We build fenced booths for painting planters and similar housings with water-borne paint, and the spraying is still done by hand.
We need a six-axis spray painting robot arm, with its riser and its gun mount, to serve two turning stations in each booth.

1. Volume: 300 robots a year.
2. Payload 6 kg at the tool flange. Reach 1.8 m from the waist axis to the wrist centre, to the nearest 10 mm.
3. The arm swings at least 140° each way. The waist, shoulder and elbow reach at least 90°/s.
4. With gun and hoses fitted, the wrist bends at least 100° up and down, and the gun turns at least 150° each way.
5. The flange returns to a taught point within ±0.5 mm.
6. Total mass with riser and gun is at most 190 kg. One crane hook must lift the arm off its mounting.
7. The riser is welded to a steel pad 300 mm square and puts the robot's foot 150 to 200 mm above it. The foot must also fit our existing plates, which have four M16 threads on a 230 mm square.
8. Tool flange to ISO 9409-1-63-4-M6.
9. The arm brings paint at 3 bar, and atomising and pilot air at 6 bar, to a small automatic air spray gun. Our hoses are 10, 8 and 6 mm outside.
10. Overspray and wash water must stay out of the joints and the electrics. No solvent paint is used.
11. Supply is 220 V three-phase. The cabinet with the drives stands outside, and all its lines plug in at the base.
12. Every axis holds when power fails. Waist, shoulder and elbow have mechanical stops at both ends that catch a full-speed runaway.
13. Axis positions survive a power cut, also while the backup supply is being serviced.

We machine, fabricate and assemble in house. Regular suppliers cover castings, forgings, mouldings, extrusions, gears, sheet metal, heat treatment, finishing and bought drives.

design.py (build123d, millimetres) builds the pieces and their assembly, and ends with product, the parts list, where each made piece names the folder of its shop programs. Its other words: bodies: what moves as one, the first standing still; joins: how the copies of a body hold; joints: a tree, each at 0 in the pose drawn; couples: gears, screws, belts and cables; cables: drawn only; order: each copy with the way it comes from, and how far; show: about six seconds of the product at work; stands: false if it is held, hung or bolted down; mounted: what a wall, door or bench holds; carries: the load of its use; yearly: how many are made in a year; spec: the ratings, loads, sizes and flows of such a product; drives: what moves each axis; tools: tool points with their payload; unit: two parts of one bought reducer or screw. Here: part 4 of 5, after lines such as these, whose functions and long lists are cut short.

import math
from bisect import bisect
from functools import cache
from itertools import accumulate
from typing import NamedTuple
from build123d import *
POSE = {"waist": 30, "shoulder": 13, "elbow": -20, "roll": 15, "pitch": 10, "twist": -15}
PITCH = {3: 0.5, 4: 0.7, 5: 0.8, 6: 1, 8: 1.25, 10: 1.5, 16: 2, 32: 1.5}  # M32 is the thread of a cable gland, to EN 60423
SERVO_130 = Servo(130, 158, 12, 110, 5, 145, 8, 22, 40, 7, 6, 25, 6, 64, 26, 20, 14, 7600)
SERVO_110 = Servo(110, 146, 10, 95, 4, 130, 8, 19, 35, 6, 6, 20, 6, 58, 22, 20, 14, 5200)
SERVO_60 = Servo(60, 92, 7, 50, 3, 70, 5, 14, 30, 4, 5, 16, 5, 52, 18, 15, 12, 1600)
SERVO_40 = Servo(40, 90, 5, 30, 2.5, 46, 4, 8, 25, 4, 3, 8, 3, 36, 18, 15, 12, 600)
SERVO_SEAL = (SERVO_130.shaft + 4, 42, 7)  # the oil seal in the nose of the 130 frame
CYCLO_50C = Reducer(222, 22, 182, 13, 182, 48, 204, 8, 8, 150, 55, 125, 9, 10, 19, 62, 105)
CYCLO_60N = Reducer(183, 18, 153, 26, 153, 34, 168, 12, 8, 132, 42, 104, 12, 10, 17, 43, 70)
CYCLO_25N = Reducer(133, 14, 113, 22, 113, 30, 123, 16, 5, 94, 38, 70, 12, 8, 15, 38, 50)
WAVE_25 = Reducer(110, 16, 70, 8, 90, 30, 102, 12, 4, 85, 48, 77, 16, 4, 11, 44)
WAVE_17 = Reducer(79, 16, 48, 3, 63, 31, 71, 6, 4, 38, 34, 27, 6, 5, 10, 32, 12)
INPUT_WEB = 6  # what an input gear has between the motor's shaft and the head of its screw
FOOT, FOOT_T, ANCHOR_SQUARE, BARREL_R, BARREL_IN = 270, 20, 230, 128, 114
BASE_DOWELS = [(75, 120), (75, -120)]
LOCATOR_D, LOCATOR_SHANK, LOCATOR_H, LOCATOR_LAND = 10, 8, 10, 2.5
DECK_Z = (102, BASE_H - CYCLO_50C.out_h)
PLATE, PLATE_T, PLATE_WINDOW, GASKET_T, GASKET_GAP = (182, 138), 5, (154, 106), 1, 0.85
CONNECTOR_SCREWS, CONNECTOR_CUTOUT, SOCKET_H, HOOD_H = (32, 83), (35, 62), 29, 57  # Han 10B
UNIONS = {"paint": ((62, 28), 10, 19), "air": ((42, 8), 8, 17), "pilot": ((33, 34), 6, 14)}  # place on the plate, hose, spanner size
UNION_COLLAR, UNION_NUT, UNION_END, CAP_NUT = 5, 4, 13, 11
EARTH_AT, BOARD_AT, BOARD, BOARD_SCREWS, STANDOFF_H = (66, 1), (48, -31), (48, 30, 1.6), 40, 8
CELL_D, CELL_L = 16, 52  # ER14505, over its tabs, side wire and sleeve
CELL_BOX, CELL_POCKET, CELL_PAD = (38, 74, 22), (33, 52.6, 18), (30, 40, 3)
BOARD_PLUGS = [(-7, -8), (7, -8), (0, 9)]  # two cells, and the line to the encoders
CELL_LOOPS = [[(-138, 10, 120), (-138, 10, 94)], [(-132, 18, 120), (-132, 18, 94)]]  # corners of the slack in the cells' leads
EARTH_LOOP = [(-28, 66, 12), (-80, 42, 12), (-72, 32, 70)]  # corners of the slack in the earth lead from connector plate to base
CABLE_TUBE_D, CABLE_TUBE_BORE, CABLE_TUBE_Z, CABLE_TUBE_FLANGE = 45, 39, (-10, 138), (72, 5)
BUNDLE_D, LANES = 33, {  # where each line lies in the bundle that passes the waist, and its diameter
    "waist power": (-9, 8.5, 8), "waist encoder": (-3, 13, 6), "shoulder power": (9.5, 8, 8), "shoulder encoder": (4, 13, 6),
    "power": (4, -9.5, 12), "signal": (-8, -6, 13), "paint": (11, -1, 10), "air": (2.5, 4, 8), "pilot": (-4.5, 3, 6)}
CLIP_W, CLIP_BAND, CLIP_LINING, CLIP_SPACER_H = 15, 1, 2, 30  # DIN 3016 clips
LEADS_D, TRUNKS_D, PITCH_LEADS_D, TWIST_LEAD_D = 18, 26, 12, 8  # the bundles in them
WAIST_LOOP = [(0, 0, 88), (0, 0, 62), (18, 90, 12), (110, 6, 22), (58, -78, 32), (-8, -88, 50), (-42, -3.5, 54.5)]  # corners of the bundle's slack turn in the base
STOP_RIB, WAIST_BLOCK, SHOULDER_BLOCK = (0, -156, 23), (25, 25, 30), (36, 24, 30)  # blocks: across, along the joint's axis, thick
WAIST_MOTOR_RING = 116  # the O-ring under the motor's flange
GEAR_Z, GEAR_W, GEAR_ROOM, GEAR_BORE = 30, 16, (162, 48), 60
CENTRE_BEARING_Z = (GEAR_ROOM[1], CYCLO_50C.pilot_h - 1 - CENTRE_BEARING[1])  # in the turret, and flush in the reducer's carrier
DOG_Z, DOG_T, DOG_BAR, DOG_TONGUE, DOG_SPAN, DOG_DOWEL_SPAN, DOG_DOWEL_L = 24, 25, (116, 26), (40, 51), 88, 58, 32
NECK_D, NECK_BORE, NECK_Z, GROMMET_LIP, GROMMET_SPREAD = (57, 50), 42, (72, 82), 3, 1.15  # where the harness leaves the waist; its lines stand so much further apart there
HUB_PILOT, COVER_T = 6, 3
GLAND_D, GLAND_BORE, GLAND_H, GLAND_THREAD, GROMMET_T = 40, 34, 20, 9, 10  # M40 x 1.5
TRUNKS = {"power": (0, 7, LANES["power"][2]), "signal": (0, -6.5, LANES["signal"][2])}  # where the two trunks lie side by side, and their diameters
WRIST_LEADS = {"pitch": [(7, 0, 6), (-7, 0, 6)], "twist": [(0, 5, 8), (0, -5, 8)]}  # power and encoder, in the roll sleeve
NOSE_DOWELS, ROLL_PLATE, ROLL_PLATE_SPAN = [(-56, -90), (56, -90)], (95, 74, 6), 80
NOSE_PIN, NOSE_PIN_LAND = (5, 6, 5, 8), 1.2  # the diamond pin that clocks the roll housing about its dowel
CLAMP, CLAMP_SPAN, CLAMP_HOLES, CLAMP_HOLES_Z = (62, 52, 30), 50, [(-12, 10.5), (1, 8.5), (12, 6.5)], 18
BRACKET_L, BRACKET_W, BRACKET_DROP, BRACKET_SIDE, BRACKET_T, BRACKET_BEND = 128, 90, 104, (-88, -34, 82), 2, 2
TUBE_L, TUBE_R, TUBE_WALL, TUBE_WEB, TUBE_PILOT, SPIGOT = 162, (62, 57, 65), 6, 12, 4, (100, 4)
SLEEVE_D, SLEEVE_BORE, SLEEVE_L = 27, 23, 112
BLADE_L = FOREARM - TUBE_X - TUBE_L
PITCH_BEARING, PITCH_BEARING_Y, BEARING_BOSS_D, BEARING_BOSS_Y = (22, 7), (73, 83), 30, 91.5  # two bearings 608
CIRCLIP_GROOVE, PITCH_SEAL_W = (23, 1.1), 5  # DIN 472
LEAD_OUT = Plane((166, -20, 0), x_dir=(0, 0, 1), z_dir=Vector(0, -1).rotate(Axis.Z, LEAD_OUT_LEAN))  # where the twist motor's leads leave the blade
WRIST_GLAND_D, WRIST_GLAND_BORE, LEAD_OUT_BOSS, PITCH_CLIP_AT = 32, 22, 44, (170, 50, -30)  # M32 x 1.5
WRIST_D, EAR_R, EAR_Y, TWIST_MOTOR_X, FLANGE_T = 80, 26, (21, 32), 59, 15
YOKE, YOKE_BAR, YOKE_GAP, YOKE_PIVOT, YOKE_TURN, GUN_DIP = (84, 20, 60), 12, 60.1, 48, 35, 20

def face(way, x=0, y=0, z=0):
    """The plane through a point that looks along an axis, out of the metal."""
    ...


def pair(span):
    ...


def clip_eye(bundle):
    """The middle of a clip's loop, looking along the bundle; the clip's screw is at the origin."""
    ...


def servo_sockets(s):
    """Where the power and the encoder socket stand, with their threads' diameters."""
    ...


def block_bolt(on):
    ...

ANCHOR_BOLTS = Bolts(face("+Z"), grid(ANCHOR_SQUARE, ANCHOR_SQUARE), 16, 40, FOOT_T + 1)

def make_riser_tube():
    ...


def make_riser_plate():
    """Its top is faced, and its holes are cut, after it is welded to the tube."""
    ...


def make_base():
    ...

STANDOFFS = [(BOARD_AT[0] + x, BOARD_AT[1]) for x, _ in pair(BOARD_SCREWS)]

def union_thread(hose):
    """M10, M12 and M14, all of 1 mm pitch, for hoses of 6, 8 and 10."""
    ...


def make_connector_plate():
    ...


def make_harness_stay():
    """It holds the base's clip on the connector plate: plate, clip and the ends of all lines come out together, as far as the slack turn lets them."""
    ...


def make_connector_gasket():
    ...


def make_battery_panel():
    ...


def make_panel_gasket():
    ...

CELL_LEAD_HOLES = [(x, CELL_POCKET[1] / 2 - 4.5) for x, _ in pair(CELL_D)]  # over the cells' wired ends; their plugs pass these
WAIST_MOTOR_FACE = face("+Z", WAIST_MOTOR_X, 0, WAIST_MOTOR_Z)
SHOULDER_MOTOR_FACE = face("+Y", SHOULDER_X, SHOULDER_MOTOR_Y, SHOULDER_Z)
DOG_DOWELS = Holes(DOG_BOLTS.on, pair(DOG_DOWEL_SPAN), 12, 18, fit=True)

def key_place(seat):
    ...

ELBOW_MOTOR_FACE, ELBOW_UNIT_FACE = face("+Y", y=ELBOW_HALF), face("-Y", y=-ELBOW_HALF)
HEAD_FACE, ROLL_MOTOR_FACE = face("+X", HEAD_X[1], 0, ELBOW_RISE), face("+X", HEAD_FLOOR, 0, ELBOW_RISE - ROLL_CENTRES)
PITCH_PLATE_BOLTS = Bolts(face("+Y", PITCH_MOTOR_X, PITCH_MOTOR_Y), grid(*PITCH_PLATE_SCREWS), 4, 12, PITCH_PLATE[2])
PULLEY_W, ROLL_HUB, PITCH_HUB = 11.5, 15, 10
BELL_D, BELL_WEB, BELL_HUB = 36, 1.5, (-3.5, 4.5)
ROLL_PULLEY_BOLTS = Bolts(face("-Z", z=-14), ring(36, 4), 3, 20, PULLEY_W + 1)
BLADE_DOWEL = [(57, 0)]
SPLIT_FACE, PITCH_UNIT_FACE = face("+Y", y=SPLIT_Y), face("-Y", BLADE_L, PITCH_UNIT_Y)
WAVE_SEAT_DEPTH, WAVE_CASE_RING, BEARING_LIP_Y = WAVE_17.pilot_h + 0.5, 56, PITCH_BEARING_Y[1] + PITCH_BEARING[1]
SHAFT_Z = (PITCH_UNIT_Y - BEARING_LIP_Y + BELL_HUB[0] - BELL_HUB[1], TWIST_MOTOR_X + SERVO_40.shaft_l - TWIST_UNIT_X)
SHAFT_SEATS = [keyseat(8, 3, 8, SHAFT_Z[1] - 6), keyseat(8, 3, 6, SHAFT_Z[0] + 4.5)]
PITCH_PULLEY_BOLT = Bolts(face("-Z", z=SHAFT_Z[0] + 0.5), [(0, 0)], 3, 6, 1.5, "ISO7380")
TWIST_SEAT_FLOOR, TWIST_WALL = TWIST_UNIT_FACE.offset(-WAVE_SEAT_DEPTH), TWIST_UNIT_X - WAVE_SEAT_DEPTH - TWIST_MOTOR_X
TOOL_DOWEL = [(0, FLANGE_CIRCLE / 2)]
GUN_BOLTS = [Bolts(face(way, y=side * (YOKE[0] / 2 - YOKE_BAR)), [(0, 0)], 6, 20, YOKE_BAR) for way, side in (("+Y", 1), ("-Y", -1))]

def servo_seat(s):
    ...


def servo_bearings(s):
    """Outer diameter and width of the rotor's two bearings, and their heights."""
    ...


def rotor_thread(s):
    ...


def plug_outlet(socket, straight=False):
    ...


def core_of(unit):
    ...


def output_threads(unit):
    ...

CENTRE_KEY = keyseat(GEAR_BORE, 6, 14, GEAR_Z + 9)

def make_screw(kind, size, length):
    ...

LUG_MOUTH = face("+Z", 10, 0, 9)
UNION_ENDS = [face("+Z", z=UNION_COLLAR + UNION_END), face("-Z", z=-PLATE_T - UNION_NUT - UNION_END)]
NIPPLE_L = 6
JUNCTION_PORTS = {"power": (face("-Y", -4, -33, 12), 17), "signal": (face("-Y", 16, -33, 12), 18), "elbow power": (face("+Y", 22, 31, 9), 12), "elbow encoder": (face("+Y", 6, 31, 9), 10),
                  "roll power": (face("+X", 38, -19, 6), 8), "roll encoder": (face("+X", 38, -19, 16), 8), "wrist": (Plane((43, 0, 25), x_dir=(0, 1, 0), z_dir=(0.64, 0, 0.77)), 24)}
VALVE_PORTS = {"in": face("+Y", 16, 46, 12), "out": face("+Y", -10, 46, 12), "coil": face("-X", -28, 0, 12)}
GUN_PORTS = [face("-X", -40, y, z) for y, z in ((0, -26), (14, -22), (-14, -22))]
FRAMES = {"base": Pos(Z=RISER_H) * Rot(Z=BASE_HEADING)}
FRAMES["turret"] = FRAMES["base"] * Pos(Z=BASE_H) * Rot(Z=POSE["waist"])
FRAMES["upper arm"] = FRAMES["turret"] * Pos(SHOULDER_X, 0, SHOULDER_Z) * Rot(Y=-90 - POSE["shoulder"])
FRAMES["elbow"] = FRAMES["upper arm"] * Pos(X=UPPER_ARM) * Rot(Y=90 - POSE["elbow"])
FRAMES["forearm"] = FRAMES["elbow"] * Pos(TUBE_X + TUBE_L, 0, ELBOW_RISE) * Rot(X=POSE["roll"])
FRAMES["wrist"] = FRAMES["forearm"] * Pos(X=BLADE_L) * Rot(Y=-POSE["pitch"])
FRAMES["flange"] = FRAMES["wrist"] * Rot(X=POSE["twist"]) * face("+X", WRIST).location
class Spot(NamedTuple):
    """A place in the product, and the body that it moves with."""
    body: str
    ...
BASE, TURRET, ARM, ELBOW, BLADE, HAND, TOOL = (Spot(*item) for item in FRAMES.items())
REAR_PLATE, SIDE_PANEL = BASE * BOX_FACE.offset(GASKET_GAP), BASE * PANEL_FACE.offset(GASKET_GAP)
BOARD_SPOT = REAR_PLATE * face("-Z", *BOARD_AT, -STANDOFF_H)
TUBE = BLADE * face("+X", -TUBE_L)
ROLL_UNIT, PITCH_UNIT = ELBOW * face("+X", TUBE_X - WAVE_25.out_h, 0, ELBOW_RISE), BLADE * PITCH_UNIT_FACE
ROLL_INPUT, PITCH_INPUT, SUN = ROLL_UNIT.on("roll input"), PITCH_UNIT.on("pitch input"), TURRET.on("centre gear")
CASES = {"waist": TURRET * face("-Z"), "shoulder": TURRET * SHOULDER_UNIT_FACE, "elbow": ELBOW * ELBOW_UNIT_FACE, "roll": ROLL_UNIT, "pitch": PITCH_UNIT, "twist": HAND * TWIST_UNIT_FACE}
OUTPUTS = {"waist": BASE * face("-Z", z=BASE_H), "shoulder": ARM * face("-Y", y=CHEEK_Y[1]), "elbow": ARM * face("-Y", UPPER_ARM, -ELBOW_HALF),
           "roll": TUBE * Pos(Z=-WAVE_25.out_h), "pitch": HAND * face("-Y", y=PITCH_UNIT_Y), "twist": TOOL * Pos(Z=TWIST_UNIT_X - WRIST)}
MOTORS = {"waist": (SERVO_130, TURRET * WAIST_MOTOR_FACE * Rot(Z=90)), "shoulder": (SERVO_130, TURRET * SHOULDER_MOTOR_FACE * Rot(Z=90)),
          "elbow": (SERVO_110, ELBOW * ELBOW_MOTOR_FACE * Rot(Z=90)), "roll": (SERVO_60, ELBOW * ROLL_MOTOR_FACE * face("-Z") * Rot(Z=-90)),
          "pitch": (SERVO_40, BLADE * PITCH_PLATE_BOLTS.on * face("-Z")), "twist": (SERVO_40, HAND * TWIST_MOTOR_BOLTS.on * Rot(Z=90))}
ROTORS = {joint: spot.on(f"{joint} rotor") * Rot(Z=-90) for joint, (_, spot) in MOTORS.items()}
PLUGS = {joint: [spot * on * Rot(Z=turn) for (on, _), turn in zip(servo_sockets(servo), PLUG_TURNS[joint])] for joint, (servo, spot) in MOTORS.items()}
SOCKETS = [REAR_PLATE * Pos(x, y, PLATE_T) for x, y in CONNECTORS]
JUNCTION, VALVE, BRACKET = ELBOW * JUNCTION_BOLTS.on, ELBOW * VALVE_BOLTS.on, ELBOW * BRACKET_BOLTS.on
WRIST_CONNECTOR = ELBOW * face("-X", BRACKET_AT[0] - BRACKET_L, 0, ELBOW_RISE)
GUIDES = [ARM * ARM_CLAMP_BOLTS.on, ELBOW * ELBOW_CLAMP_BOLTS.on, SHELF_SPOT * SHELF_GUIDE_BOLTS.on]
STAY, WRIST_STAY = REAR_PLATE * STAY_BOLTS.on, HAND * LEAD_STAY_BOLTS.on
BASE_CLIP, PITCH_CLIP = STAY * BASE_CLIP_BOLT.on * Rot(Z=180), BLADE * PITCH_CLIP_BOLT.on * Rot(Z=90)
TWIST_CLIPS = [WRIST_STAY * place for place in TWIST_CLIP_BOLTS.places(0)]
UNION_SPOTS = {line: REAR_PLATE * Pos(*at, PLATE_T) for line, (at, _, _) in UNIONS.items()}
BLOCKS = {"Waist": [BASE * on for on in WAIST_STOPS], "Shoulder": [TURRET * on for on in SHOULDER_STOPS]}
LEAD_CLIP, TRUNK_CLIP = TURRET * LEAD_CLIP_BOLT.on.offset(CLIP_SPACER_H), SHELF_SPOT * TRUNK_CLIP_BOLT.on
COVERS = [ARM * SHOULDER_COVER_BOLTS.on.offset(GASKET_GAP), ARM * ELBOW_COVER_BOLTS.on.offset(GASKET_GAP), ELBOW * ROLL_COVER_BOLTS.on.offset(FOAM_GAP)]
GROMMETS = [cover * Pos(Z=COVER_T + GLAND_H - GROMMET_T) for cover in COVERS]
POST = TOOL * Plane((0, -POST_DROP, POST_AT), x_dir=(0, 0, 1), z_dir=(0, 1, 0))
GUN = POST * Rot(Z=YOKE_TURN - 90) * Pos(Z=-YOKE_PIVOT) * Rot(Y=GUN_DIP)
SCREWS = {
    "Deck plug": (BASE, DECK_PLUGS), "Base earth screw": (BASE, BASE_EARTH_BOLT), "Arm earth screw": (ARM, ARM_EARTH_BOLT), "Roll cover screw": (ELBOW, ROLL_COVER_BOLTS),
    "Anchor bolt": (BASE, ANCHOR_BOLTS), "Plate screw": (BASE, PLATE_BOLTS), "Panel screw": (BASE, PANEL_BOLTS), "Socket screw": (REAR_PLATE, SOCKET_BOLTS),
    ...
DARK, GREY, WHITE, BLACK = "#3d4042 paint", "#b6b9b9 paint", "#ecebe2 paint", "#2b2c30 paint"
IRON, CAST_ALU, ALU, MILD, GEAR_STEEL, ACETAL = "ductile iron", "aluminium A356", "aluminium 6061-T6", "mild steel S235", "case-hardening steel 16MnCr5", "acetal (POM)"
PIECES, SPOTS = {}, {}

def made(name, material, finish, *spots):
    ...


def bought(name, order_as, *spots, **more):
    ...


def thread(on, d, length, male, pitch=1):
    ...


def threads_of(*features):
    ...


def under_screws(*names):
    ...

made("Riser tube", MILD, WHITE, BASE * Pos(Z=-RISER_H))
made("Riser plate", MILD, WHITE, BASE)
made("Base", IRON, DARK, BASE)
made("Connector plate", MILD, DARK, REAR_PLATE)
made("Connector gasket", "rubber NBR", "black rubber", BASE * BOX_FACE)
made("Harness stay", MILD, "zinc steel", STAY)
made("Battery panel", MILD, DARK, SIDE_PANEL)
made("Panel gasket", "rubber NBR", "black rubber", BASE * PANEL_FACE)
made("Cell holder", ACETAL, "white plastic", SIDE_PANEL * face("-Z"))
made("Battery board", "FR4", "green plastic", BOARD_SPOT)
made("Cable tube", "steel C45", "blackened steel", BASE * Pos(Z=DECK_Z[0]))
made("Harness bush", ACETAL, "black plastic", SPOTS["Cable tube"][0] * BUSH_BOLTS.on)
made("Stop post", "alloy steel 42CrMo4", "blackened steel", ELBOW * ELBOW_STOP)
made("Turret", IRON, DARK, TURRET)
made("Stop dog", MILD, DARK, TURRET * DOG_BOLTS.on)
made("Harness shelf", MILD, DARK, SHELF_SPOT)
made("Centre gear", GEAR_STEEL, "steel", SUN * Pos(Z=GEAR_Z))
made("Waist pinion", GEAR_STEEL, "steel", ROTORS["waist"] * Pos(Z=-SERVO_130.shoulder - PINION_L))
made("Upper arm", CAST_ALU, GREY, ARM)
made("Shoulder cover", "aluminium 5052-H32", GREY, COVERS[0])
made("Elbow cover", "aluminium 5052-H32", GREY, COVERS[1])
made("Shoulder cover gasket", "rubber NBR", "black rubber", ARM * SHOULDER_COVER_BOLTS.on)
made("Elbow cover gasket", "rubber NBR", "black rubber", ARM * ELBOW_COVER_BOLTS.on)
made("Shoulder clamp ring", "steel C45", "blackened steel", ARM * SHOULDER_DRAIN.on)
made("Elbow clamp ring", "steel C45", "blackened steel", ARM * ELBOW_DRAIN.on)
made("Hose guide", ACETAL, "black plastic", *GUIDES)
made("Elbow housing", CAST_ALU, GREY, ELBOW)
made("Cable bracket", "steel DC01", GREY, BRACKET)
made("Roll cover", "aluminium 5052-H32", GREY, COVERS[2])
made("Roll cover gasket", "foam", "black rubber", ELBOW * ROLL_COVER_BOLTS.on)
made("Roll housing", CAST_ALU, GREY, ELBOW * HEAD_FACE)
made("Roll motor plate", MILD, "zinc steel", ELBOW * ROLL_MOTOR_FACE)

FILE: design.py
made("Roll motor pulley", ALU, "aluminium", ROTORS["roll"] * face("-Z", z=-SERVO_60.shoulder - ROLL_HUB))
made("Roll pulley", ALU, "aluminium", ROLL_INPUT * ROLL_PULLEY_BOLTS.on.offset(1))
made("Roll sleeve", ALU, "aluminium", TUBE * Pos(Z=TUBE_WEB))
made("Forearm tube", CAST_ALU, GREY, TUBE)
made("Wrist arm", CAST_ALU, GREY, BLADE)
made("Belt cover", CAST_ALU, GREY, BLADE)
made("Belt cover gasket", "rubber NBR", "black rubber", BLADE * SPLIT_FACE)
made("Pitch motor plate", MILD, "zinc steel", BLADE * PITCH_PLATE_BOLTS.on)
made("Pitch motor pulley", ALU, "aluminium", ROTORS["pitch"] * face("-Z", z=-SERVO_40.shoulder - PITCH_HUB))
made("Pitch belt flange", "steel DC01", "zinc steel", SPOTS["Pitch motor pulley"][0] * Pos(Z=PULLEY_W))
made("Pitch pulley", ALU, "aluminium", PITCH_INPUT * Pos(Z=SHAFT_Z[0] - BELL_HUB[0]))
made("Pitch shaft", "steel C45", "blackened steel", PITCH_INPUT)
made("Wrist body", ALU, BLACK, HAND)
made("Lead stay", MILD, BLACK, WRIST_STAY)
made("Tool flange", "steel C45", "blackened steel", TOOL * Pos(Z=-FLANGE_T))
made("Gun holder", ALU, BLACK, TOOL)
made("Gun post", "stainless steel 303", "stainless steel", POST)
made("Gun yoke", ALU, "aluminium", POST * Rot(Z=YOKE_TURN))

for servo, rating in ((SERVO_130, "1.5 kW 7.2 Nm"), (SERVO_110, "1 kW 3.2 Nm"), (SERVO_60, "400 W 1.27 Nm"), (SERVO_40, "100 W 0.32 Nm")):
    users = [joint for joint in MOTORS if MOTORS[joint][0] == servo]
    order_as, stands = f"AC servo motor 220 V {rating}, frame {servo.frame}, with {'oil seal, ' * (servo == SERVO_130)}24 V brake and 17-bit absolute encoder", [MOTORS[joint][1] for joint in users]
    power, signal = ([thread(on, d, d / 2, True)] for on, d in servo_sockets(servo))
    bought(f"Servo {servo.frame} case", order_as, *stands, finish=BLACK, material="aluminium", grams=0.25 * servo.grams, threads=power)
    bought(f"Servo {servo.frame} stator", order_as, *stands, finish="copper", material="steel", grams=0.34 * servo.grams)
    bought(f"Servo {servo.frame} bearing", order_as, *[stand * Pos(Z=z) for stand in stands for z in servo_bearings(servo)[2]], finish="steel", material="steel", grams=0.015 * servo.grams)
    bought(f"Servo {servo.frame} brake", order_as, *stands, finish="blackened steel", material="steel", grams=0.17 * servo.grams)
    bought(f"Servo {servo.frame} encoder", order_as, *stands, finish="#45474b plastic", material="aluminium", grams=0.03 * servo.grams, threads=signal)
    bought(f"Servo {servo.frame} rotor", order_as, *[ROTORS[joint] for joint in users], finish="steel", material="steel", grams=0.18 * servo.grams, threads=threads_of(rotor_thread(servo)))

REDUCERS = {"Waist": (CYCLO_50C, "hollow cycloidal reducer RV-50C, 32.54:1", ["waist"], 6000, 7700), "Shoulder": (CYCLO_60N, "cycloidal reducer RV-60N, 121:1", ["shoulder"], 3200, 5700),
            "Elbow": (CYCLO_25N, "cycloidal reducer RV-25N, 126:1", ["elbow"], 1500, 2300), "Roll": (WAVE_25, "hollow strain wave reducer SHG-25-50-2UH", ["roll"], 650, 550),
            "Wrist": (WAVE_17, "strain wave reducer CSG-17-50-2UH", ["pitch", "twist"], 490, 130)}
for name, (unit, order_as, users, case_grams, output_grams) in REDUCERS.items():
    race_grams = round(1.8 * core_of(unit))
    bought(f"{name} reducer case", order_as, *[CASES[joint] for joint in users], finish="blackened steel", material="steel", grams=case_grams - race_grams)
    bought(f"{name} reducer bearing", order_as, *[CASES[joint] for joint in users], finish="steel", material="steel", grams=race_grams)
    bought(f"{name} reducer output", order_as, *[OUTPUTS[joint] for joint in users], finish="steel", material="steel", grams=output_grams, threads=threads_of(output_threads(unit)))
STEEL = dict(finish="steel", material="steel")
bought("Waist reducer input", REDUCERS["Waist"][1], SUN, grams=900, **STEEL)
bought("Shoulder reducer input", REDUCERS["Shoulder"][1], ROTORS["shoulder"], grams=500, **STEEL)
bought("Elbow reducer input", REDUCERS["Elbow"][1], ROTORS["elbow"], grams=380, **STEEL)
bought("Roll reducer input", REDUCERS["Roll"][1], ROLL_INPUT, grams=240, threads=threads_of(ROLL_PULLEY_BOLTS.holes()), **STEEL)
bought("Wrist reducer input", REDUCERS["Wrist"][1], PITCH_INPUT, CASES["twist"].on("twist rotor"), grams=60, **STEEL)

RUBBER = dict(finish="black rubber", material="rubber FKM")
bought("Centre bearing outer", "ball bearing 6812, 60 x 78 x 10", *[TURRET.on(link) * Pos(Z=z) for link, z in zip(("turret", "base"), CENTRE_BEARING_Z)], grams=60, **STEEL)
bought("Centre bearing inner", "ball bearing 6812, 60 x 78 x 10", *[SUN * Pos(Z=z) for z in CENTRE_BEARING_Z], grams=45, **STEEL)
bought("Pitch bearing outer", "BEARING 608", *[BLADE * face("+Y", BLADE_L, y) for y in PITCH_BEARING_Y])  # sealed on both sides
bought("Pitch bearing inner", "BEARING 608", *[spot.on("pitch input") for spot in SPOTS["Pitch bearing outer"]])
bought("Pitch circlip", "circlip DIN 472 22 x 1", BLADE * face("-Y", BLADE_L, PITCH_BEARING_Y[0]), finish="blackened steel", material="spring steel", flexible=True)
bought("Waist lip seal", "radial shaft seal 45 x 60 x 7 FKM", TURRET * face("-Z", z=GEAR_ROOM[1] + 18), **RUBBER)
bought("Servo 130 oil seal", PIECES["Servo 130 case"]["bought"], *[case * face("-Z", z=SERVO_SEAL[2] - SERVO_130.pilot_h) for case in SPOTS["Servo 130 case"]], **RUBBER)
bought("Waist motor O-ring", f"ORING {WAIST_MOTOR_RING}x2", TURRET * WAIST_MOTOR_FACE.offset(-0.75), **RUBBER)
bought("Shoulder lip seal", "radial shaft seal 40 x 55 x 7 FKM", TURRET * SHOULDER_MOTOR_FACE * face("-Z", z=-9), **RUBBER)
bought("Elbow lip seal", "radial shaft seal 35 x 47 x 7 FKM", ELBOW * ELBOW_MOTOR_FACE * face("-Z", z=-8), **RUBBER)
bought("Pitch lip seal", "radial shaft seal 8 x 22 x 5 FKM", BLADE * face("-Y", BLADE_L, PITCH_BEARING_Y[0] - CIRCLIP_GROOVE[1]), **RUBBER)
bought("Twist lip seal", "radial shaft seal 8 x 30 x 7 FKM", HAND * TWIST_SEAT_FLOOR.offset(-7), **RUBBER)
bought("Waist V-ring", "V-ring VL-220 FKM", CASES["waist"], **RUBBER)
bought("Wrist O-ring", f"ORING {WAVE_CASE_RING}x2", *[CASES[joint] * Pos(Z=-0.75) for joint in ("pitch", "twist")], **RUBBER)
bought("Wrist face O-ring", f"ORING {WAVE_17.face_ring}x2", *[OUTPUTS[joint] * Pos(Z=WAVE_17.out_h + 0.75) for joint in ("pitch", "twist")], **RUBBER)
for name in ("Waist", "Shoulder", "Elbow"):
    bought(f"{name} O-ring", f"ORING {REDUCERS[name][0].pilot - 3}x2", CASES[name.lower()] * Pos(Z=-6), **RUBBER)
    bought(f"{name} face O-ring", f"ORING {REDUCERS[name][0].face_ring}x2", OUTPUTS[name.lower()] * Pos(Z=REDUCERS[name][0].out_h + 0.75), **RUBBER)
bought("Cable tube O-ring", f"ORING {CABLE_TUBE_D}x2", BASE * Pos(Z=DECK_Z[0] + 0.75), **RUBBER)
bought("Roll belt", "toothed belt HTD 300-5M-9", ELBOW * ROLL_MOTOR_FACE.offset(SERVO_60.shoulder + ROLL_HUB + 1) * Rot(Z=90), finish="black rubber", material="rubber CR")
bought("Pitch belt", "toothed belt HTD 750-5M-9", BLADE * PITCH_PLATE_BOLTS.on.offset(SERVO_40.shoulder + PITCH_HUB + 0.75), finish="black rubber", material="rubber CR")
bought("Centre key", "parallel key DIN 6885 A 6 x 6 x 14", SUN * key_place(CENTRE_KEY), **STEEL)
bought("Main motor key", "parallel key DIN 6885 A 6 x 6 x 25", *[ROTORS[joint] * key_place(servo_seat(SERVO_130)) for joint in ("waist", "shoulder")], **STEEL)
bought("Elbow key", "parallel key DIN 6885 A 6 x 6 x 20", ROTORS["elbow"] * key_place(servo_seat(SERVO_110)), **STEEL)
bought("Roll key", "parallel key DIN 6885 A 5 x 5 x 16", ROTORS["roll"] * key_place(servo_seat(SERVO_60)), **STEEL)
# Servos of frame 40 come with a 3 mm key on their 8 mm shaft, and the pitch shaft takes the same.
bought("Wrist key", "parallel key DIN 6885 A 3 x 3 x 8", *[ROTORS[joint] * key_place(servo_seat(SERVO_40)) for joint in ("pitch", "twist")], PITCH_INPUT * key_place(SHAFT_SEATS[0]), **STEEL)
bought("Pulley key", "parallel key DIN 6885 A 3 x 3 x 6", PITCH_INPUT * key_place(SHAFT_SEATS[1]), **STEEL)
bought("Pinion washer", "shaft end washer 6.6 x 28 x 3", ROTORS["waist"] * face("-Z", z=-SERVO_130.shaft_l - 1), **STEEL)
bought("Sealing washer", "copper sealing ring DIN 7603 A 6 x 10 x 1", *[ROTORS[joint] * face("-Z", z=-MOTORS[joint][0].shaft_l - INPUT_WEB) for joint in ("shoulder", "elbow")], finish="copper", material="copper")
bought("Roll washer", "shaft end washer 5.3 x 20 x 1.5", ROTORS["roll"] * face("-Z", z=-SERVO_60.shaft_l - 0.5), **STEEL)
bought("Pitch washer", "shaft end washer 3.2 x 12 x 1", PITCH_INPUT * PITCH_PULLEY_BOLT.on.offset(0.5), **STEEL)
bought("Anchor washer", "ISO7089 M16", *[BASE * place for place in ANCHOR_BOLTS.places(FOOT_T - 2)])
for name, head, (x, y) in zip(("Base dowel", "Base diamond pin"), ("round", "diamond"), BASE_DOWELS):
    bought(name, f"hardened locating pin, {head} head {LOCATOR_D} f7 x {LOCATOR_H}, shank {LOCATOR_SHANK} p6 x {LOCATOR_H}", BASE * Pos(x, y), **STEEL)
bought("Housing dowel", "ISO2338 5x14", ELBOW * HEAD_FACE * Pos(*NOSE_DOWELS[0], -8), TUBE * Pos(*BLADE_DOWEL[0], TUBE_L - 8))
bought("Housing diamond pin", "hardened locating pin, diamond head {} f7 x {}, shank {} p6 x {}".format(*NOSE_PIN), ELBOW * HEAD_FACE * Pos(*NOSE_DOWELS[1]) * Rot(Z=90), **STEEL)
bought("Flange dowel", "ISO2338 6x14", TOOL * Pos(*TOOL_DOWEL[0], -7))
bought("Dog dowel", f"hardened dowel ISO 8734 12 x {DOG_DOWEL_L}", *[TURRET * DOG_DOWELS.on * Pos(x, y, -DOG_DOWELS.depth) for x, y in DOG_DOWELS.points], finish="blackened steel", material="steel")
bought("Stop buffer", "polyurethane tube 21 x 42, 20 long, 90 Shore A", *SPOTS["Stop post"], finish="black rubber", material="TPU")
for name, block in (("Waist", WAIST_BLOCK), ("Shoulder", SHOULDER_BLOCK)):
    bought(f"{name} stop block", "polyurethane buffer block {} x {} x {}, 90 Shore A, counterbored for M5".format(*block), *BLOCKS[name], finish="black rubber", material="TPU")
BLOCK_BOLT = block_bolt(Plane.XY)
bought("Stop block screw", f"{BLOCK_BOLT.kind} M{BLOCK_BOLT.size}x{BLOCK_BOLT.length}", *[block * Pos(Z=BLOCK_BOLT.grip) for blocks in BLOCKS.values() for block in blocks])
bought("Hub gland", "split cable gland M40 x 1.5 with strain relief, IP54", *[cover * Pos(Z=COVER_T) for cover in COVERS], finish="black plastic", material="PA6", threads=[thread(Plane.XY, GLAND_D, -GLAND_THREAD, True, 1.5)])
bought("Gland nut", "split lock nut M40 x 1.5", *[cover * face("-Z") for cover in COVERS], finish="black plastic", material="PA6", threads=[thread(Plane.XY, GLAND_D, 5, False, 1.5)])
bought("Hub grommet", "slit gland grommet for cables of 12 and 13", *GROMMETS[:2], **RUBBER)
bought("Roll grommet", "slit gland grommet for four cables of 6 and 8", GROMMETS[2], **RUBBER)
bought("Waist grommet", f"slit multi-cable grommet for a hole of {NECK_BORE} in a wall of 10, for nine lines of 6 to 13, IP54", TURRET * Pos(Z=NECK_Z[1]), **RUBBER)
for name, bundle, *spots in (("Base clip", BUNDLE_D, BASE_CLIP), ("Lead clip", LEADS_D, LEAD_CLIP), ("Trunk clip", TRUNKS_D, TRUNK_CLIP),
                             ("Pitch clip", PITCH_LEADS_D, PITCH_CLIP), ("Twist clip", TWIST_LEAD_D, *TWIST_CLIPS)):
    bought(name, f"rubber-lined clip DIN 3016, {bundle - 1 - (bundle > 15)} x {CLIP_W}", *spots, finish="black rubber", material="steel", grams=bundle)
bought("Clip spacer", f"spacer sleeve 6.4 x 14 x {CLIP_SPACER_H}", *under_screws("Lead clip screw"), finish="blackened steel", material="steel")
bought("Wrist gland", "cable gland M32 x 1.5 with strain relief and sealing ring, IP68", BLADE * LEAD_OUT, finish="black plastic", material="PA6", threads=[thread(Plane.XY, WRIST_GLAND_D, -GLAND_THREAD, True, PITCH[WRIST_GLAND_D])])
bought("Wrist grommet", "slit gland grommet for two cables of 8", BLADE * LEAD_OUT.offset(GLAND_H - GROMMET_T) * Rot(Z=90), **RUBBER)
bought("Base socket", "multipole connector Han-Modular 10B, three crimp modules of up to 36 poles in a hinged frame, with bulkhead housing and hood", *SOCKETS, finish="#8d9092 paint", material="aluminium", grams=210)
bought("Base hood", PIECES["Base socket"]["bought"], *[socket * Pos(Z=SOCKET_H) for socket in SOCKETS], finish="#a4a7a8 paint", material="aluminium", grams=240)
STAINLESS = dict(finish="stainless steel", material="stainless steel 316")

for line, (_, hose, _) in UNIONS.items():
    size, spot, (high, low) = union_thread(hose), UNION_SPOTS[line], (end.offset(-NIPPLE_L) for end in UNION_ENDS)
    bought(f"{line.title()} bulkhead union", f"bulkhead push-on union M{size} x 1 for hose {hose} x {hose - 2}, with sealing ring", spot, **STAINLESS,
           threads=[thread(high, size, UNION_COLLAR - high.origin.Z, True), thread(low, size, low.origin.Z, True)])
    bought(f"{line.title()} union nut", f"lock nut M{size} x 1", spot * face("-Z", z=-PLATE_T), **STAINLESS, threads=[thread(Plane.XY, size, UNION_NUT, False)])
    bought(f"{line.title()} cap nut", f"cap nut M{size} x 1 for hose {hose}", *[spot * end.offset(-CAP_NUT) for end in UNION_ENDS], **STAINLESS, threads=[thread(Plane.XY, size, CAP_NUT - 4, False)])
bought("Earth lug", "angled ring terminal M5, 2.5 mm2", *[REAR_PLATE * face("-Z", *EARTH_AT, -z) * Rot(Z=turn) for z, turn in ((0, 90), (1, -90))],
       *[spot * Rot(Z=turn) for spot, turn in zip(under_screws("Base earth screw", "Arm earth screw"), (-90, 0))], finish="tin", material="copper")
bought("Earth nut", "ISO4032 M5", REAR_PLATE * face("-Z", *EARTH_AT, -2))
bought("Board standoff", "hexagon spacer M3 x 8, male and female", *[REAR_PLATE * face("-Z", x, y) for x, y in STANDOFFS], finish="brass", material="brass",
       threads=[thread(Plane.XY, 3, -PLATE_T, True, PITCH[3]), thread(Plane.XY.offset(STANDOFF_H), 3, -6.5, False, PITCH[3])])
bought("Encoder cell", "lithium primary cell ER14505 3.6 V with 150 mm leads and plug", *[SIDE_PANEL * face("+Y", x, -CELL_L / 2, CELL_D / 2 - CELL_POCKET[2]) for x, _ in pair(CELL_D + 0.1)], finish="#1667b8 plastic", material="steel", grams=19)
bought("Cell pad", "self-adhesive foam pad 30 x 40 x 3", SIDE_PANEL * face("-Z"), finish="black rubber", material="foam")
# The junction is part of the harness, which a cable shop makes to order
bought("Harness junction", "harness junction, its leads potted in with strain relief boots", JUNCTION, finish="black plastic", material="PA6", grams=140)
bought("Wrist connector", "round bulkhead connector M32, 26 poles, 500 V 5 A, IP67, with plug and potted back shell", WRIST_CONNECTOR, finish="#5c5e60 plastic", material="aluminium", grams=70, threads=[thread(Plane.XY, 32, -11, True, 1.5)])
bought("Connector nut", "lock nut M32 x 1.5", WRIST_CONNECTOR * face("-Z", z=-BRACKET_T), finish="nickel", material="brass", threads=[thread(Plane.XY, 32, 5, False, 1.5)])
bought("Trigger valve", "3/2 solenoid valve 24 V 2 W, G1/8", VALVE, finish="#3a3c3e plastic", material="aluminium", grams=190)
bought("Spray gun", "automatic air spray gun, 1.3 mm nozzle, piston-operated needle", GUN, finish="stainless steel", material="stainless steel 304", grams=520, threads=threads_of(*(bolt.holes() for bolt in GUN_BOLTS)))
# On every motor the power plug, whose earth contact leads, is a size larger than the encoder's, so they can't be swapped.
for name, order_as, size, finish, grams, spots in (
        ("Power plug", "angled motor plug M20, 7 poles, 500 V 20 A", 20, "aluminium", 70, [PLUGS[joint][0] for joint in ("waist", "shoulder", "elbow")]),
        ("Encoder plug", "angled encoder plug M14, 7 poles", 14, "aluminium", 30, [PLUGS[joint][1] for joint in ("waist", "shoulder", "elbow")]),
        ("Angled wrist power plug", "angled motor plug M15, 3 phases, earth and brake pair, 630 V 14 A, IP67", 15, "black plastic", 35, [PLUGS["roll"][0], PLUGS["pitch"][0]]),
        ("Straight wrist power plug", "straight motor plug M15, 3 phases, earth and brake pair, 630 V 14 A, IP67", 15, "black plastic", 30, [PLUGS["twist"][0]]),
        ("Small angled plug", "angled encoder plug M12, A-coded, 8 poles, for cable of 6 to 8, IP67", 12, "black plastic", 20, [PLUGS["roll"][1], PLUGS["pitch"][1]]),
        ("Small straight plug", "straight encoder plug M12, A-coded, 8 poles, for cable of 6 to 8, IP67", 12, "black plastic", 15, [PLUGS["twist"][1]])):
    bought(name, order_as, *spots, finish=finish, material="zinc", grams=grams, threads=[thread(Plane.XY.offset(0.5), size, size / 2 - 0.5, False)])
for name, (spot, bolts) in SCREWS.items():
    bought(name, f"{bolts.kind} M{bolts.size}x{bolts.length}", *[spot * place for place in bolts.places()])
for name in ("Dog screw", "Bonding screw", "Post set screw"):
    PIECES[name]["finish"] = "zinc steel"

COPIES = {f"{name}-{k}": spot for name, spots in SPOTS.items() for k, spot in enumerate(spots, 1)}


def placed(name, piece):
    return [spot.at * piece for spot in SPOTS[name]]


def screws(name):
    bolts = SCREWS[name][1]
    return placed(name, make_screw(bolts.kind, bolts.size, bolts.length))


# ================================================================ cables and hoses
def via(spot, *points):
    return [spot * Pos(*point) for point in points]


def out_of(spot, run):
    """From a plug or fitting, straight along its axis."""
    return via(spot, (0, 0, 0), (0, 0, run))


def into(spot, run):
    return out_of(spot, run)[::-1]


def into_motor(joint, which, run):
    return into(PLUGS[joint][which] * plug_outlet(servo_sockets(MOTORS[joint][0])[which][1], joint == "twist"), run)


def lead(d, *route, finish="black rubber", bend=None):
    """A cable along a route of corners, each rounded to the radius bend, or to what its legs have room for."""
    points = [spot.at.position for spot in route]
    legs = [b - a for a, b in zip(points, points[1:])]
    turns = [0, *(math.tan(math.radians(a.get_angle(b)) / 2) + 1e-6 for a, b in zip(legs, legs[1:])), 0]
    room = [leg.length / (a + b + 1e-6) for leg, a, b in zip(legs, turns, turns[1:])]
    through = [[route[0].body, points[0], legs[0].normalized()]]
    for k in range(1, len(legs)):
        cut = turns[k] * min(bend or 4 * d, room[k - 1], room[k])
        through += [[route[k].body, points[k] + leg.normalized() * cut * side, leg.normalized()] for leg, side in ((legs[k - 1], -1), (legs[k], 1))]
    through.append([route[-1].body, points[-1], legs[-1].normalized()])
    return {"d": d, "finish": finish, "through": [a for a, b in zip(through, [*through[1:], None]) if not b or (a[1] - b[1]).length > 0.5]}


def up_the_waist(lane, run, rise):
    """A line keeps its place in the bundle: from run before the base's clip, round the slack turn and up the cable tube, to rise above the waist's grommet."""
    x, y, _ = LANES[lane]
    middle = [spot.at.position for spot in (*via(BASE, *WAIST_LOOP), *via(BASE_CLIP * clip_eye(BUNDLE_D), *[(0, 0, z) for z in (CLIP_W / 2, -CLIP_W / 2, -run)]))]
    ways, line = [(b - a).normalized() for a, b in zip(middle, middle[1:])], [(BASE * Pos(WAIST_LOOP[0]) * Pos(x, y)).at.position]
    for corner, come, go in zip(middle[1:], ways, [*ways[1:], ways[-1]]):
        line.append(line[-1] + come * (corner - line[-1]).dot(come + go) / come.dot(come + go))
    return [*via(FLOOR, *line[::-1]), *via(SPOTS["Waist grommet"][0], *[(GROMMET_SPREAD * x, GROMMET_SPREAD * y, z) for z in (NECK_Z[0] - NECK_Z[1] - GROMMET_LIP, GROMMET_LIP, rise)])]


def from_socket(k, x, y, run=40):
    return out_of(SOCKETS[k] * face("-Z", x, y, -14), run)


def from_union(line, run, *points):
    return [*out_of(UNION_SPOTS[line] * UNION_ENDS[1], run), *via(BASE, *points)]


def from_junction(port, run):
    return out_of(JUNCTION * JUNCTION_PORTS[port][0], run)


def through_clip(clip, bundle, x=0, y=0):
    return via(clip * clip_eye(bundle), (x, y, CLIP_W / 2), (x, y, -CLIP_W / 2))


def turret_lead(lane, start, in_clip, *route):
    """From the base to a motor on the turret."""
    return lead(LANES[lane][2], *start, *up_the_waist(lane, 24, 24), *through_clip(LEAD_CLIP, LEADS_D, *in_clip), *route, bend=60)


def trunk(port, start, run, rise, *arch):
    """From the base to the elbow's junction; it is held on each side of each joint."""
    x, y, d = TRUNKS[port]
    return lead(d, *start, *up_the_waist(port, run, rise), *via(TURRET, *arch), *via(TRUNK_CLIP * clip_eye(TRUNKS_D), *[(x, -y, z) for z in (26, 8, -8, y - 160)]),
                *via(GROMMETS[0], *[(x, y, z) for z in (130 - y, GROMMET_T, 2, -38)]), *via(ARM, (70, -160, y), (200, -129, y), (400, -102, y), (600, -102, y)),
                *via(GROMMETS[1], *[(x, y, z) for z in (-37, 3, GROMMET_T, 87)]), *into(JUNCTION * JUNCTION_PORTS[port][0], 192), bend=60)


def wrist_lead(joint, which, *route, bend=None):
    """From the wrist connector through gland and roll sleeve to a motor in the wrist."""
    y, z, d = WRIST_LEADS[joint][which]
    return lead(d, *via(WRIST_CONNECTOR, (y, -z, -11)), *via(GROMMETS[2], (y, -z, 0)), *via(ROLL_UNIT.on("forearm"), (y, z, 100)), *route, bend=bend)


def up_to_twist_motor(which, run):
    return [*into(TWIST_CLIPS[which] * clip_eye(TWIST_LEAD_D), run), *into_motor("twist", which, 5)]


def through_guide(k, lane, before=40, after=39):
    ends = [(CLAMP_HOLES[lane][0], y, CLAMP_HOLES_Z) for y in (-10 - before, -10, CLAMP[1] - 10, CLAMP[1] - 10 + after)]
    return via(GUIDES[k], *(ends if k == 1 else ends[::-1]))


def hose_to_elbow(lane, line, start, run, rise, *arch):
    """From its union through the waist, in a bow that gives the shoulder its slack, and up the back of the upper arm. It slides in its guides."""
    side = 9 * lane
    return [*start, *up_the_waist(line, run, rise), *via(TURRET, *arch), *through_guide(2, lane, 100 - side, 18),
            *via(ARM, (-10, side - 284, 45 + side)), *through_guide(0, lane),
            *via(ARM, (340, -168, 56 + side), (465, -150, 72 + side / 2), (560, -135 + side, 74), (625, -112 + side, 74), (700, -62 + side / 3, 96 + side / 3))]


def hose_to_gun(lane):
    """From the elbow's guide in a free loop to the gun."""
    sag = Spot("elbow", Pos(0, 7 * (lane == 1), 9 * (lane == 2)))
    return [*through_guide(1, lane), *via(sag, (-185, -60, 1085), (-350, -50, 945)), *via(sag.on("forearm"), (-520, -42, 868), (-730, -35, 912)), *into(GUN * GUN_PORTS[lane], 50)]


PALE, BLUE, GREEN, FLOOR = "#d9d9dc plastic", "#4a45c8 plastic", "#9fb520 plastic", Spot("base", Pos())
LUGS = [lug * LUG_MOUTH for lug in SPOTS["Earth lug"]]
# Supply rails, all fused in the cabinet, whose safety relay cuts the drives and drops the brakes on any stop button:
#   motor power, 220 V three-phase from six drives, socket 1: waist and shoulder 7.5 A (22 peak, two contacts a phase), elbow 5 A (15), roll 2.8 A (8.5), pitch and twist 1.1 A (3.3)
#   brakes and trigger valve, 24 V 3 A from the cabinet's outputs: a pair in each motor's power cable, and one to the valve; from socket 1, and for the outer axes and the valve from socket 2
#   encoders, 5 V 0.6 A from the drives, socket 2: a supply, data and battery pair for each motor
#   encoder backup, 3.6 V 0.3 mA from the two cells through the battery board, whose diodes block charging and whose resistor limits a short to 33 mA, to socket 2
#   protective earth, socket 1: to the studs of connector plate and base, by a core to each motor and so to its link, and off the power trunk to the upper arm's stud
# The power trunk, 12 across, has three phases for each outer axis and the earth. The signal trunk, 13 across, has 14 pairs of 0.25 mm2 in a screen:
# supply and data for four encoders, one battery pair that the junction shares out, four brake pairs and the valve's.
# The motors are neither purged nor flameproof: it sprays water-borne paint, behind the cell's fence.
# Cables are torsion cable for 360 degrees a metre each way, laid untwisted at the middle of each joint's range. Between their clamps they have:
#   waist, 155 degrees each way: 555 mm or more, so 280 degrees a metre;  shoulder, 99: 365 mm, 270;  elbow, 93: 330 mm, 280;
#   roll, 153: 475 mm or more from the roll gland to the pitch clip or the wrist's gland, 320
# Each ends at the base in its own 34 x 15 connector module, which passes the covers' holes and the cable tube; clips and glands close round it afterwards.
# The wrist leads pass the roll sleeve with their crimped contacts, and get their plug shells in the arm.
CABLES = [
    # waist and shoulder motors: power with brake, encoder
    turret_lead("waist power", from_socket(0, -10, 0, 20), (-4, 3), *via(TURRET, (-5, 4, 194)), *into_motor("waist", 0, 50)),
    turret_lead("waist encoder", from_socket(1, -8, 0, 20), (-3, -4.5), *via(TURRET, (-4, 11.5, 166), (2, 23, 200)), *into_motor("waist", 1, 70)),
    turret_lead("shoulder power", from_socket(0, 2, -18, 20), (4, 3), *via(TURRET, (3, 4, 194), (40, 70, 190)), *into_motor("shoulder", 0, 54)),
    turret_lead("shoulder encoder", from_socket(1, 6, -18, 20), (3, -4.5), *via(TURRET, (2, 11.5, 182), (14, 110, 178)), *into_motor("shoulder", 1, 70)),
    # power and signal trunks for the four outer axes
    trunk("power", from_socket(0, 6, 20, 20), 20, 37, (-32, -41, 152)),
    trunk("signal", from_socket(1, 8, 20, 24), 30, 60, (-50, -72, 120)),
    # elbow and roll motors
    lead(8, *from_junction("elbow power", 45), *via(ELBOW, (78, 110, 20)), *into_motor("elbow", 0, 48)),
    lead(6, *from_junction("elbow encoder", 60), *via(ELBOW, (68, 130, 10)), *into_motor("elbow", 1, 48)),
    lead(7, *from_junction("roll power", 40), *via(ELBOW, (200, -62, 120)), *into_motor("roll", 0, 42)),
    lead(6, *from_junction("roll encoder", 30), *via(ELBOW, (165, -48, 135)), *into_motor("roll", 1, 32)),
    # conduit to the wrist connector; from there pitch and twist motors and the valve's coil
    lead(20, *from_junction("wrist", 98), *via(WRIST_CONNECTOR, (0, 0, 14))),
    lead(4, *out_of(WRIST_CONNECTOR * face("-Z", 13, 0, -11), 40), *via(ELBOW, (255, 30, 160)), *into(VALVE * VALVE_PORTS["coil"], 28)),
    wrist_lead("pitch", 0, *via(BLADE, (-62, 34, 20), (4, 18, -6), (48, 42, -27), (112, 46, -28), (146, 62, -14)), *through_clip(PITCH_CLIP, PITCH_LEADS_D, 0, -3),
               *via(BLADE, (200, 62, -14), (200, 60, 28)), *into_motor("pitch", 0, 21)),
    wrist_lead("pitch", 1, *via(BLADE, (-62, -30, 24), (4, 12, -12), (48, 34, -28), (112, 38, -29), (146, 56, -14)), *through_clip(PITCH_CLIP, PITCH_LEADS_D, 0, 3),
               *via(BLADE, (200, 56, -14), (200, 52, 28)), *into_motor("pitch", 1, 19)),
    # Between gland and clips the twist motor's leads are 495 and 470 long; with the wrist up, they need 420.
    wrist_lead("twist", 0, *via(BLADE, (-60, 0, -4), (4, 4, -16), (48, 22, -28), (106, 28, -28)), *via(BLADE * LEAD_OUT, (5, 0, -36), (5, 0, GLAND_H), (5, 0, 44)),
               *via(BLADE, (256, -44, -10), (326, -42, -4), (316, -54, -186)), *up_to_twist_motor(0, 122), bend=45),
    wrist_lead("twist", 1, *via(BLADE, (-60, -4, -14), (4, -8, -18), (48, 6, -28), (112, 14, -32)), *via(BLADE * LEAD_OUT, (-5, 0, -28), (-5, 0, GLAND_H), (-5, 0, 44)),
               *via(BLADE, (250, -50, -22), (318, -54, -14), (310, -74, -186)), *up_to_twist_motor(1, 130), bend=45),
    # cells to the battery board, board to socket 2, earth; the battery panel comes out with its cells plugged in, and the connector plate with its earth on
    *[lead(2.5, *out_of(SPOTS["Cell holder"][0] * Pos(*hole, CELL_POCKET[2]), 16), *via(BASE, *loop), *into(BOARD_SPOT * Pos(*plug, BOARD[2]), 42))
      for hole, loop, plug in zip(CELL_LEAD_HOLES, CELL_LOOPS, BOARD_PLUGS)],
    lead(3, *out_of(BOARD_SPOT * Pos(*BOARD_PLUGS[2], BOARD[2]), 28), *from_socket(1, -2, -24, 25)[::-1]),
    lead(4, *from_socket(0, 12, -22, 30), *into(LUGS[0], 32), finish=GREEN),
    lead(4, *out_of(LUGS[1], 150), *via(BASE, *EARTH_LOOP), *into(LUGS[2], 16), finish=GREEN),
    lead(3, *via(ARM, (4, -182, TRUNKS["power"][1])), *into(LUGS[3], 16), finish=GREEN),
    lead(20, *out_of(SOCKETS[0] * Pos(Z=SOCKET_H + HOOD_H + 20), 75), *via(FLOOR, (270, -260, 125), (177, -215, 128)), bend=70),
    lead(18, *out_of(SOCKETS[1] * Pos(Z=SOCKET_H + HOOD_H + 20), 70), *via(FLOOR, (320, -190, 100), (177, -215, 104)), bend=70),
    lead(58, *via(FLOOR, (177, -215, 116), (96, -220, 118))),
    lead(28, *via(FLOOR, (96, -220, 118), (-10, -228, 118), (-110, -350, 14), (-150, -440, 14)), bend=200),
    # paint, atomising air, and pilot air by way of the trigger valve; they come out of the wrap
    *[lead(UNIONS[line][1], *via(FLOOR, (177, -233, 116 - off), (206 + off, -246, 116 - off), (218 + off, -285, 178)), *into(UNION_SPOTS[line] * UNION_ENDS[0], run), finish=finish, bend=60)
      for line, off, run, finish in (("paint", -10, 64, PALE), ("air", 0, 72, PALE), ("pilot", 9, 80, BLUE))],
    lead(10, *hose_to_elbow(0, "paint", from_union("paint", 30), 30, 64, (-50, -56, 156)), *via(ELBOW, (-78, -10, 78), (10, 45, 100), (105, 60, 70)), *hose_to_gun(0), finish=PALE, bend=400),
    lead(8, *hose_to_elbow(1, "air", from_union("air", 17), 22, 52, (-40, -52, 180)), *via(ELBOW, (-70, -8, 87), (20, 15, 112), (95, 22, 112), (140, 22, 205), (200, 22, 276), (272, 80, 268), (276, 108, 110), (235, 80, 45)), *hose_to_gun(1), finish=PALE, bend=400),
    lead(6, *hose_to_elbow(2, "pilot", from_union("pilot", 14, (-129, 7, 59)), 29, 23, (-22, -10, 171), (-36, -56, 196)), *via(ELBOW, (-72, 2, 82), (0, 58, 82), (140, 62, 92), (250, 85, 70)), *into(VALVE * VALVE_PORTS["in"], 50), finish=BLUE, bend=400),
    lead(6, *out_of(VALVE * VALVE_PORTS["out"], 70), *via(ELBOW, (200, 66, 10)), *hose_to_gun(2), finish=BLUE, bend=400),
]


# ================================================================ order of assembly
def named(*names):
    """Copies by their names; a piece's name stands for all its copies."""
    return [copy for name in names for copy in ([f"{name}-{k + 1}" for k in range(len(SPOTS[name]))] if name in SPOTS else [name])]


def put(*names, travel=0, along=None):
    """It comes along its own z axis, or that of the spot along; a negative travel comes from the other side."""
    copies = named(*names)
    if not travel:
        return {"put": copies}
    return {"put": copies, "from": (along or COPIES[copies[0]]).way * math.copysign(1, travel), "travel": abs(travel)}


def drive_in(*names, clear=45):
    return [put(name, travel=SCREWS[name][1].length + clear) for name in names]


def aside(name, steps, along, travel):
    return [{"group": name, "steps": steps}, put(f"@{name}", travel=travel, along=along)]


def servo_of(joint):
    servo = MOTORS[joint][0]
    number = [other for other in MOTORS if MOTORS[other][0] == servo].index(joint) + 1
    parts = [*(f"{part}-{number}" for part in ("case", "stator", "brake", "encoder", "rotor")), f"bearing-{2 * number - 1}", f"bearing-{2 * number}"]
    parts += [f"oil seal-{number}"] * (servo == SERVO_130)
    return [f"Servo {servo.frame} {part}" for part in parts]


def reducer_of(joint):
    name, users = next((name, row[2]) for name, row in REDUCERS.items() if joint in row[2])
    return [f"{name} reducer {part}-{users.index(joint) + 1}" for part in ("case", "bearing", "output", "input")]


def keyed_motor(joint, key, *more):
    return [put(*servo_of(joint)), put(key, travel=10), *more]


def geared_motor(joint, key, washer, travel):
    """The input gear goes onto the motor's shaft on the bench, and with the motor through the lip seal into the reducer."""
    steps = keyed_motor(joint, key, put(reducer_of(joint)[3], travel=-45), put(washer, travel=70), *drive_in(f"{joint.title()} shaft screw", clear=70))
    return [*aside(f"{joint} motor", steps, MOTORS[joint][1], travel), *drive_in(f"{joint.title()} motor screw")]


def sealed_reducer(joint, parts):
    return [*aside(f"{joint} reducer", [put(*parts), put(f"{joint.title()} O-ring", travel=-70)], CASES[joint], 130), *drive_in(f"{joint.title()} case screw")]


def stop_blocks(name, first_screw):
    return [put(copy, travel=travel) for k in (0, 1) for copy, travel in ((f"{name} stop block-{k + 1}", 10), (f"Stop block screw-{first_screw + k}", 45))]


def fitted_union(line):
    return [put(f"{line.title()} {part}", travel=30) for part in ("bulkhead union", "union nut", "cap nut-1", "cap nut-2")]


def sealed_cover(name, k):
    steps = [put(name), put(f"Hub gland-{k + 1}", travel=20), put(f"Gland nut-{k + 1}", travel=20)]
    return [put(f"{name} gasket", travel=20), *aside(name.lower(), steps, COVERS[k], 20), *drive_in(f"{name} screw")]


ORDER = [
    put("Riser tube"), put("Riser plate", travel=30), put("Base dowel", "Base diamond pin", travel=20), *drive_in("Bonding screw"),

    *aside("waist", [
        put("Turret"), put("Dog dowel", travel=30), *drive_in("Turret plug"), put("Waist lip seal", travel=80),
        *aside("centre gear", [put("Waist reducer input"), put("Centre key", travel=10), put("Centre gear", travel=40),
                               put("Centre bearing outer-1", "Centre bearing inner-1", travel=20), put("Centre bearing outer-2", "Centre bearing inner-2", travel=-60)], CASES["waist"], 80),
        *sealed_reducer("waist", reducer_of("waist")[:3]), put("Waist V-ring", travel=70),
        *aside("base", [put("Base"), *stop_blocks("Waist", 1), *drive_in("Deck plug", "Waist drain plug", clear=60), put("Waist face O-ring", travel=-70)], BASE, -80),
        *drive_in("Waist output screw"), put("Cable tube O-ring", travel=-120),
        *aside("cable tube", [put("Cable tube"), put("Harness bush", travel=20), *drive_in("Bush screw")], BASE, -270),
        put("Earth lug-3", travel=120), *drive_in("Cable tube screw", "Base earth screw")], BASE, 40),
    *[{"put": [copy], "path": [[0, 0, 50], (COPIES[copy].at.position - BASE.at.position).project_to_plane(Plane.XY)]} for copy in named("Anchor washer", "Anchor bolt")],
    put("Stop dog", travel=30), put("Harness shelf", travel=20), *drive_in("Dog screw", "Waist grease plug", "Shelf screw"), put("Waist motor O-ring", travel=20),
    *aside("waist motor", keyed_motor("waist", "Main motor key-1", put("Waist pinion", travel=-45), put("Pinion washer", travel=10), *drive_in("Waist shaft screw")), MOTORS["waist"][1], 280),
    *drive_in("Waist motor screw"),
    # shoulder
    put("Shoulder lip seal", travel=-30), *sealed_reducer("shoulder", reducer_of("shoulder")[:3]), *geared_motor("shoulder", "Main motor key-2", "Sealing washer-1", 260),
    *drive_in("Shoulder grease plug"), *stop_blocks("Shoulder", 3),
    *aside("upper arm", [put("Upper arm"), put("Shoulder face O-ring", "Elbow face O-ring", travel=-30)], CASES["shoulder"], 60),
    put("Shoulder clamp ring", travel=60), *drive_in("Shoulder output screw", "Shoulder drain plug"),
    # elbow
    *aside("elbow", [
        put("Elbow housing"), put("Stop post", travel=50), put("Housing dowel-1", "Housing diamond pin", travel=20), put("Elbow lip seal", travel=-30),
        *sealed_reducer("elbow", reducer_of("elbow")[:3]),
        *geared_motor("elbow", "Elbow key", "Sealing washer-2", 150), *drive_in("Elbow grease plug", "Lifting plug"), put("Stop buffer", travel=30)], CASES["elbow"], -60),
    put("Elbow clamp ring", travel=50), *drive_in("Elbow output screw", "Elbow drain plug"),
    # roll
    put("Roll motor plate", travel=50), *drive_in("Roll plate screw"),
    *aside("roll motor", keyed_motor("roll", "Roll key", put("Roll motor pulley", travel=35), put("Roll washer", travel=10), *drive_in("Roll shaft screw")), MOTORS["roll"][1], 70),
    *drive_in("Roll motor screw", clear=125), put("Roll belt", travel=30),
    *aside("roll housing", [put("Roll housing"), put(*reducer_of("roll"), travel=-70), *drive_in("Roll case screw"), put("Roll pulley", travel=20), *drive_in("Roll pulley screw")], ROLL_UNIT, 40),
    *drive_in("Roll housing screw", "Access plug"),
    *aside("forearm tube", [put("Forearm tube"), put("Roll sleeve", travel=280), put("Housing dowel-2", travel=20)], TUBE, SLEEVE_L + 20), *drive_in("Roll output screw"),
    # pitch
    put("Wrist arm", travel=30, along=TUBE), *drive_in("Wrist arm screw"), put("Wrist gland", travel=25),
    put("Pitch bearing outer-2", "Pitch bearing inner-2", travel=-50), put("Pitch shaft", travel=60), put("Pitch bearing outer-1", "Pitch bearing inner-1", travel=-50),
    put("Pitch circlip", travel=40), put("Pitch lip seal", travel=40), put("Wrist key-3", travel=5), put("Pulley key", travel=2.5), put("Wrist O-ring-1", travel=30),
    put(*reducer_of("pitch"), travel=40), *drive_in("Pitch case screw", "Wave generator screw"),
    # twist
    *aside("wrist body", [put("Wrist body"), put("Twist lip seal", travel=20), put("Wrist face O-ring-1", travel=-20)], PITCH_UNIT, 30), *drive_in("Pitch output screw"),
    *aside("twist motor", [put(*servo_of("twist"))], MOTORS["twist"][1], 90), *drive_in("Twist motor screw", clear=110), put("Wrist key-2", travel=10),
    put("Wrist O-ring-2", travel=20), put(*reducer_of("twist"), travel=20), *drive_in("Twist case screw", "Twist shaft screw"),
    *aside("tool flange", [put("Tool flange"), put("Flange dowel", travel=20), put("Wrist face O-ring-2", travel=-10)], TOOL, 20), *drive_in("Twist output screw"),
    # The harness goes in from its junction, while every cover and clip is open. The wrist leads are threaded through the bracket and its nut on the bench,
    # then through the roll cover's open gland, the roll sleeve and the wrist's gland; the slit grommets close round them.
    put("Harness junction", travel=30), *drive_in("Junction screw"), *sealed_cover("Roll cover", 2),
    *aside("cable bracket", [put("Cable bracket"), put("Wrist connector", travel=30), put("Connector nut", travel=20)], BRACKET, 120), *drive_in("Bracket screw"),
    put("Roll grommet", travel=20), put("Wrist grommet", travel=25),
    *aside("pitch motor", keyed_motor("pitch", "Wrist key-1", put("Pitch motor plate", travel=35), *drive_in("Pitch motor screw"), put("Pitch motor pulley", travel=30),
                                      put("Angled wrist power plug-2", "Small angled plug-2", travel=10)), PITCH_UNIT, -130),
    put("Pitch clip", travel=40), *drive_in("Pitch plate screw", "Pitch clip screw"), put("Pitch belt", travel=20), put("Pitch pulley", travel=-20), put("Pitch washer", travel=10),
    put("Pitch belt flange", travel=10), *drive_in("Pitch pulley screw", "Pitch shaft screw"),
    put("Belt cover gasket", travel=40), put("Belt cover", travel=-40, along=PITCH_UNIT), *drive_in("Belt cover screw"),
    *[put(plug, travel=11) for plug in named("Power plug", "Encoder plug", "Angled wrist power plug-1", "Straight wrist power plug", "Small straight plug")], put("Small angled plug-1", travel=8),
    put("Lead stay", travel=40), put("Twist clip", travel=15), *drive_in("Lead stay screw", "Twist clip screw"),
    # The trunks are threaded through both hub covers, their gaskets and the upper arm, and with the hoses and the turret's leads down the waist.
    put("Earth lug-4", travel=60), *drive_in("Arm earth screw"), *sealed_cover("Elbow cover", 1), *sealed_cover("Shoulder cover", 0), put("Hub grommet", travel=20),
    put("Trigger valve", travel=20), *[put(guide, travel=20) for guide in named("Hose guide")], put("Trunk clip", travel=20),
    put("Waist grommet", travel=30), put("Clip spacer", travel=40), put("Lead clip", travel=40),
    *drive_in("Valve screw", "Arm guide screw", "Elbow guide screw", "Shelf guide screw", "Trunk clip screw", "Lead clip screw"),
    # Their ends come out of the base's rear window, and are joined and clipped to the connector plate before that is screwed on.
    put("Connector gasket", travel=20),
    *aside("connector plate", [
        put("Connector plate"), put("Base socket-1", "Base hood-1", travel=30), put("Base socket-2", "Base hood-2", travel=30), *(step for line in UNIONS for step in fitted_union(line)),
        *drive_in("Socket screw", "Earth screw"), put("Earth lug-1", travel=20), put("Earth lug-2", travel=20), put("Earth nut", travel=20),
        put("Board standoff", travel=20), put("Battery board", travel=20), put("Harness stay", travel=20), *drive_in("Board screw", "Harness stay screw"),
        put("Base clip", travel=20), *drive_in("Base clip screw")], REAR_PLATE, 130),
    put("Panel gasket", travel=20),
    *aside("battery box", [put("Cell holder"), put("Encoder cell-1", travel=20, along=SIDE_PANEL), put("Encoder cell-2", travel=20, along=SIDE_PANEL),
                           *aside("battery panel", [put("Battery panel"), put("Cell pad", travel=10)], SIDE_PANEL, 20), *drive_in("Cell holder screw")], SIDE_PANEL, 50),
    *drive_in("Plate screw", "Panel screw"),
    # gun
    put("Gun holder", travel=20), put("Gun post", travel=-80), *drive_in("Holder screw", clear=60), *drive_in("Post set screw"),
    put("Gun yoke", travel=-20), *drive_in("Yoke screw"), put("Spray gun", travel=-80, along=POST), *drive_in("Left gun screw", "Right gun screw"),
]

# ================================================================ drives: turns of the reducer's input for one of the joint; rated and peak N m; degrees a second
# Stretched out with gun and payload, weight and 2 rad/s2 with a margin of 1.3 ask 205, 810, 287, 15, 15 and 1 N m at the peak.
DRIVES = {"waist": (-32.54, 490, 1225, 106), "shoulder": (121, 600, 1500, 135), "elbow": (-126, 245, 612, 128),
          "roll": (51, 51, 127, 168), "pitch": (-50, 21, 44, 324), "twist": (-50, 11, 33, 504)}
LINKS = list(FRAMES)
AXES = {**CASES, "waist": TURRET}
INPUTS = {**ROTORS, "waist": SUN, "roll": ROLL_INPUT, "pitch": PITCH_INPUT}


def hinge(name, on, moves, spot, joint, **more):
    return {"name": name, "type": "hinge", "on": on, "moves": moves, "at": spot.at.position, "axis": AXES[joint].way, **more}


def stroke(seconds, *angles):
    return {"move": dict(zip(POSE, angles)), "seconds": seconds}


if __name__ == "__main__":
    assembly = Compound(children=[
        *placed("Riser tube", make_riser_tube()),  # Riser tube
        *placed("Riser plate", make_riser_plate()),  # Riser plate
        *placed("Base", make_base()),  # Base
        *placed("Connector plate", make_connector_plate()),  # Connector plate
        *placed("Connector gasket", make_connector_gasket()),  # Connector gasket
        *placed("Harness stay", make_harness_stay()),  # Harness stay
        *placed("Battery panel", make_battery_panel()),  # Battery panel
        *placed("Panel gasket", make_panel_gasket()),  # Panel gasket
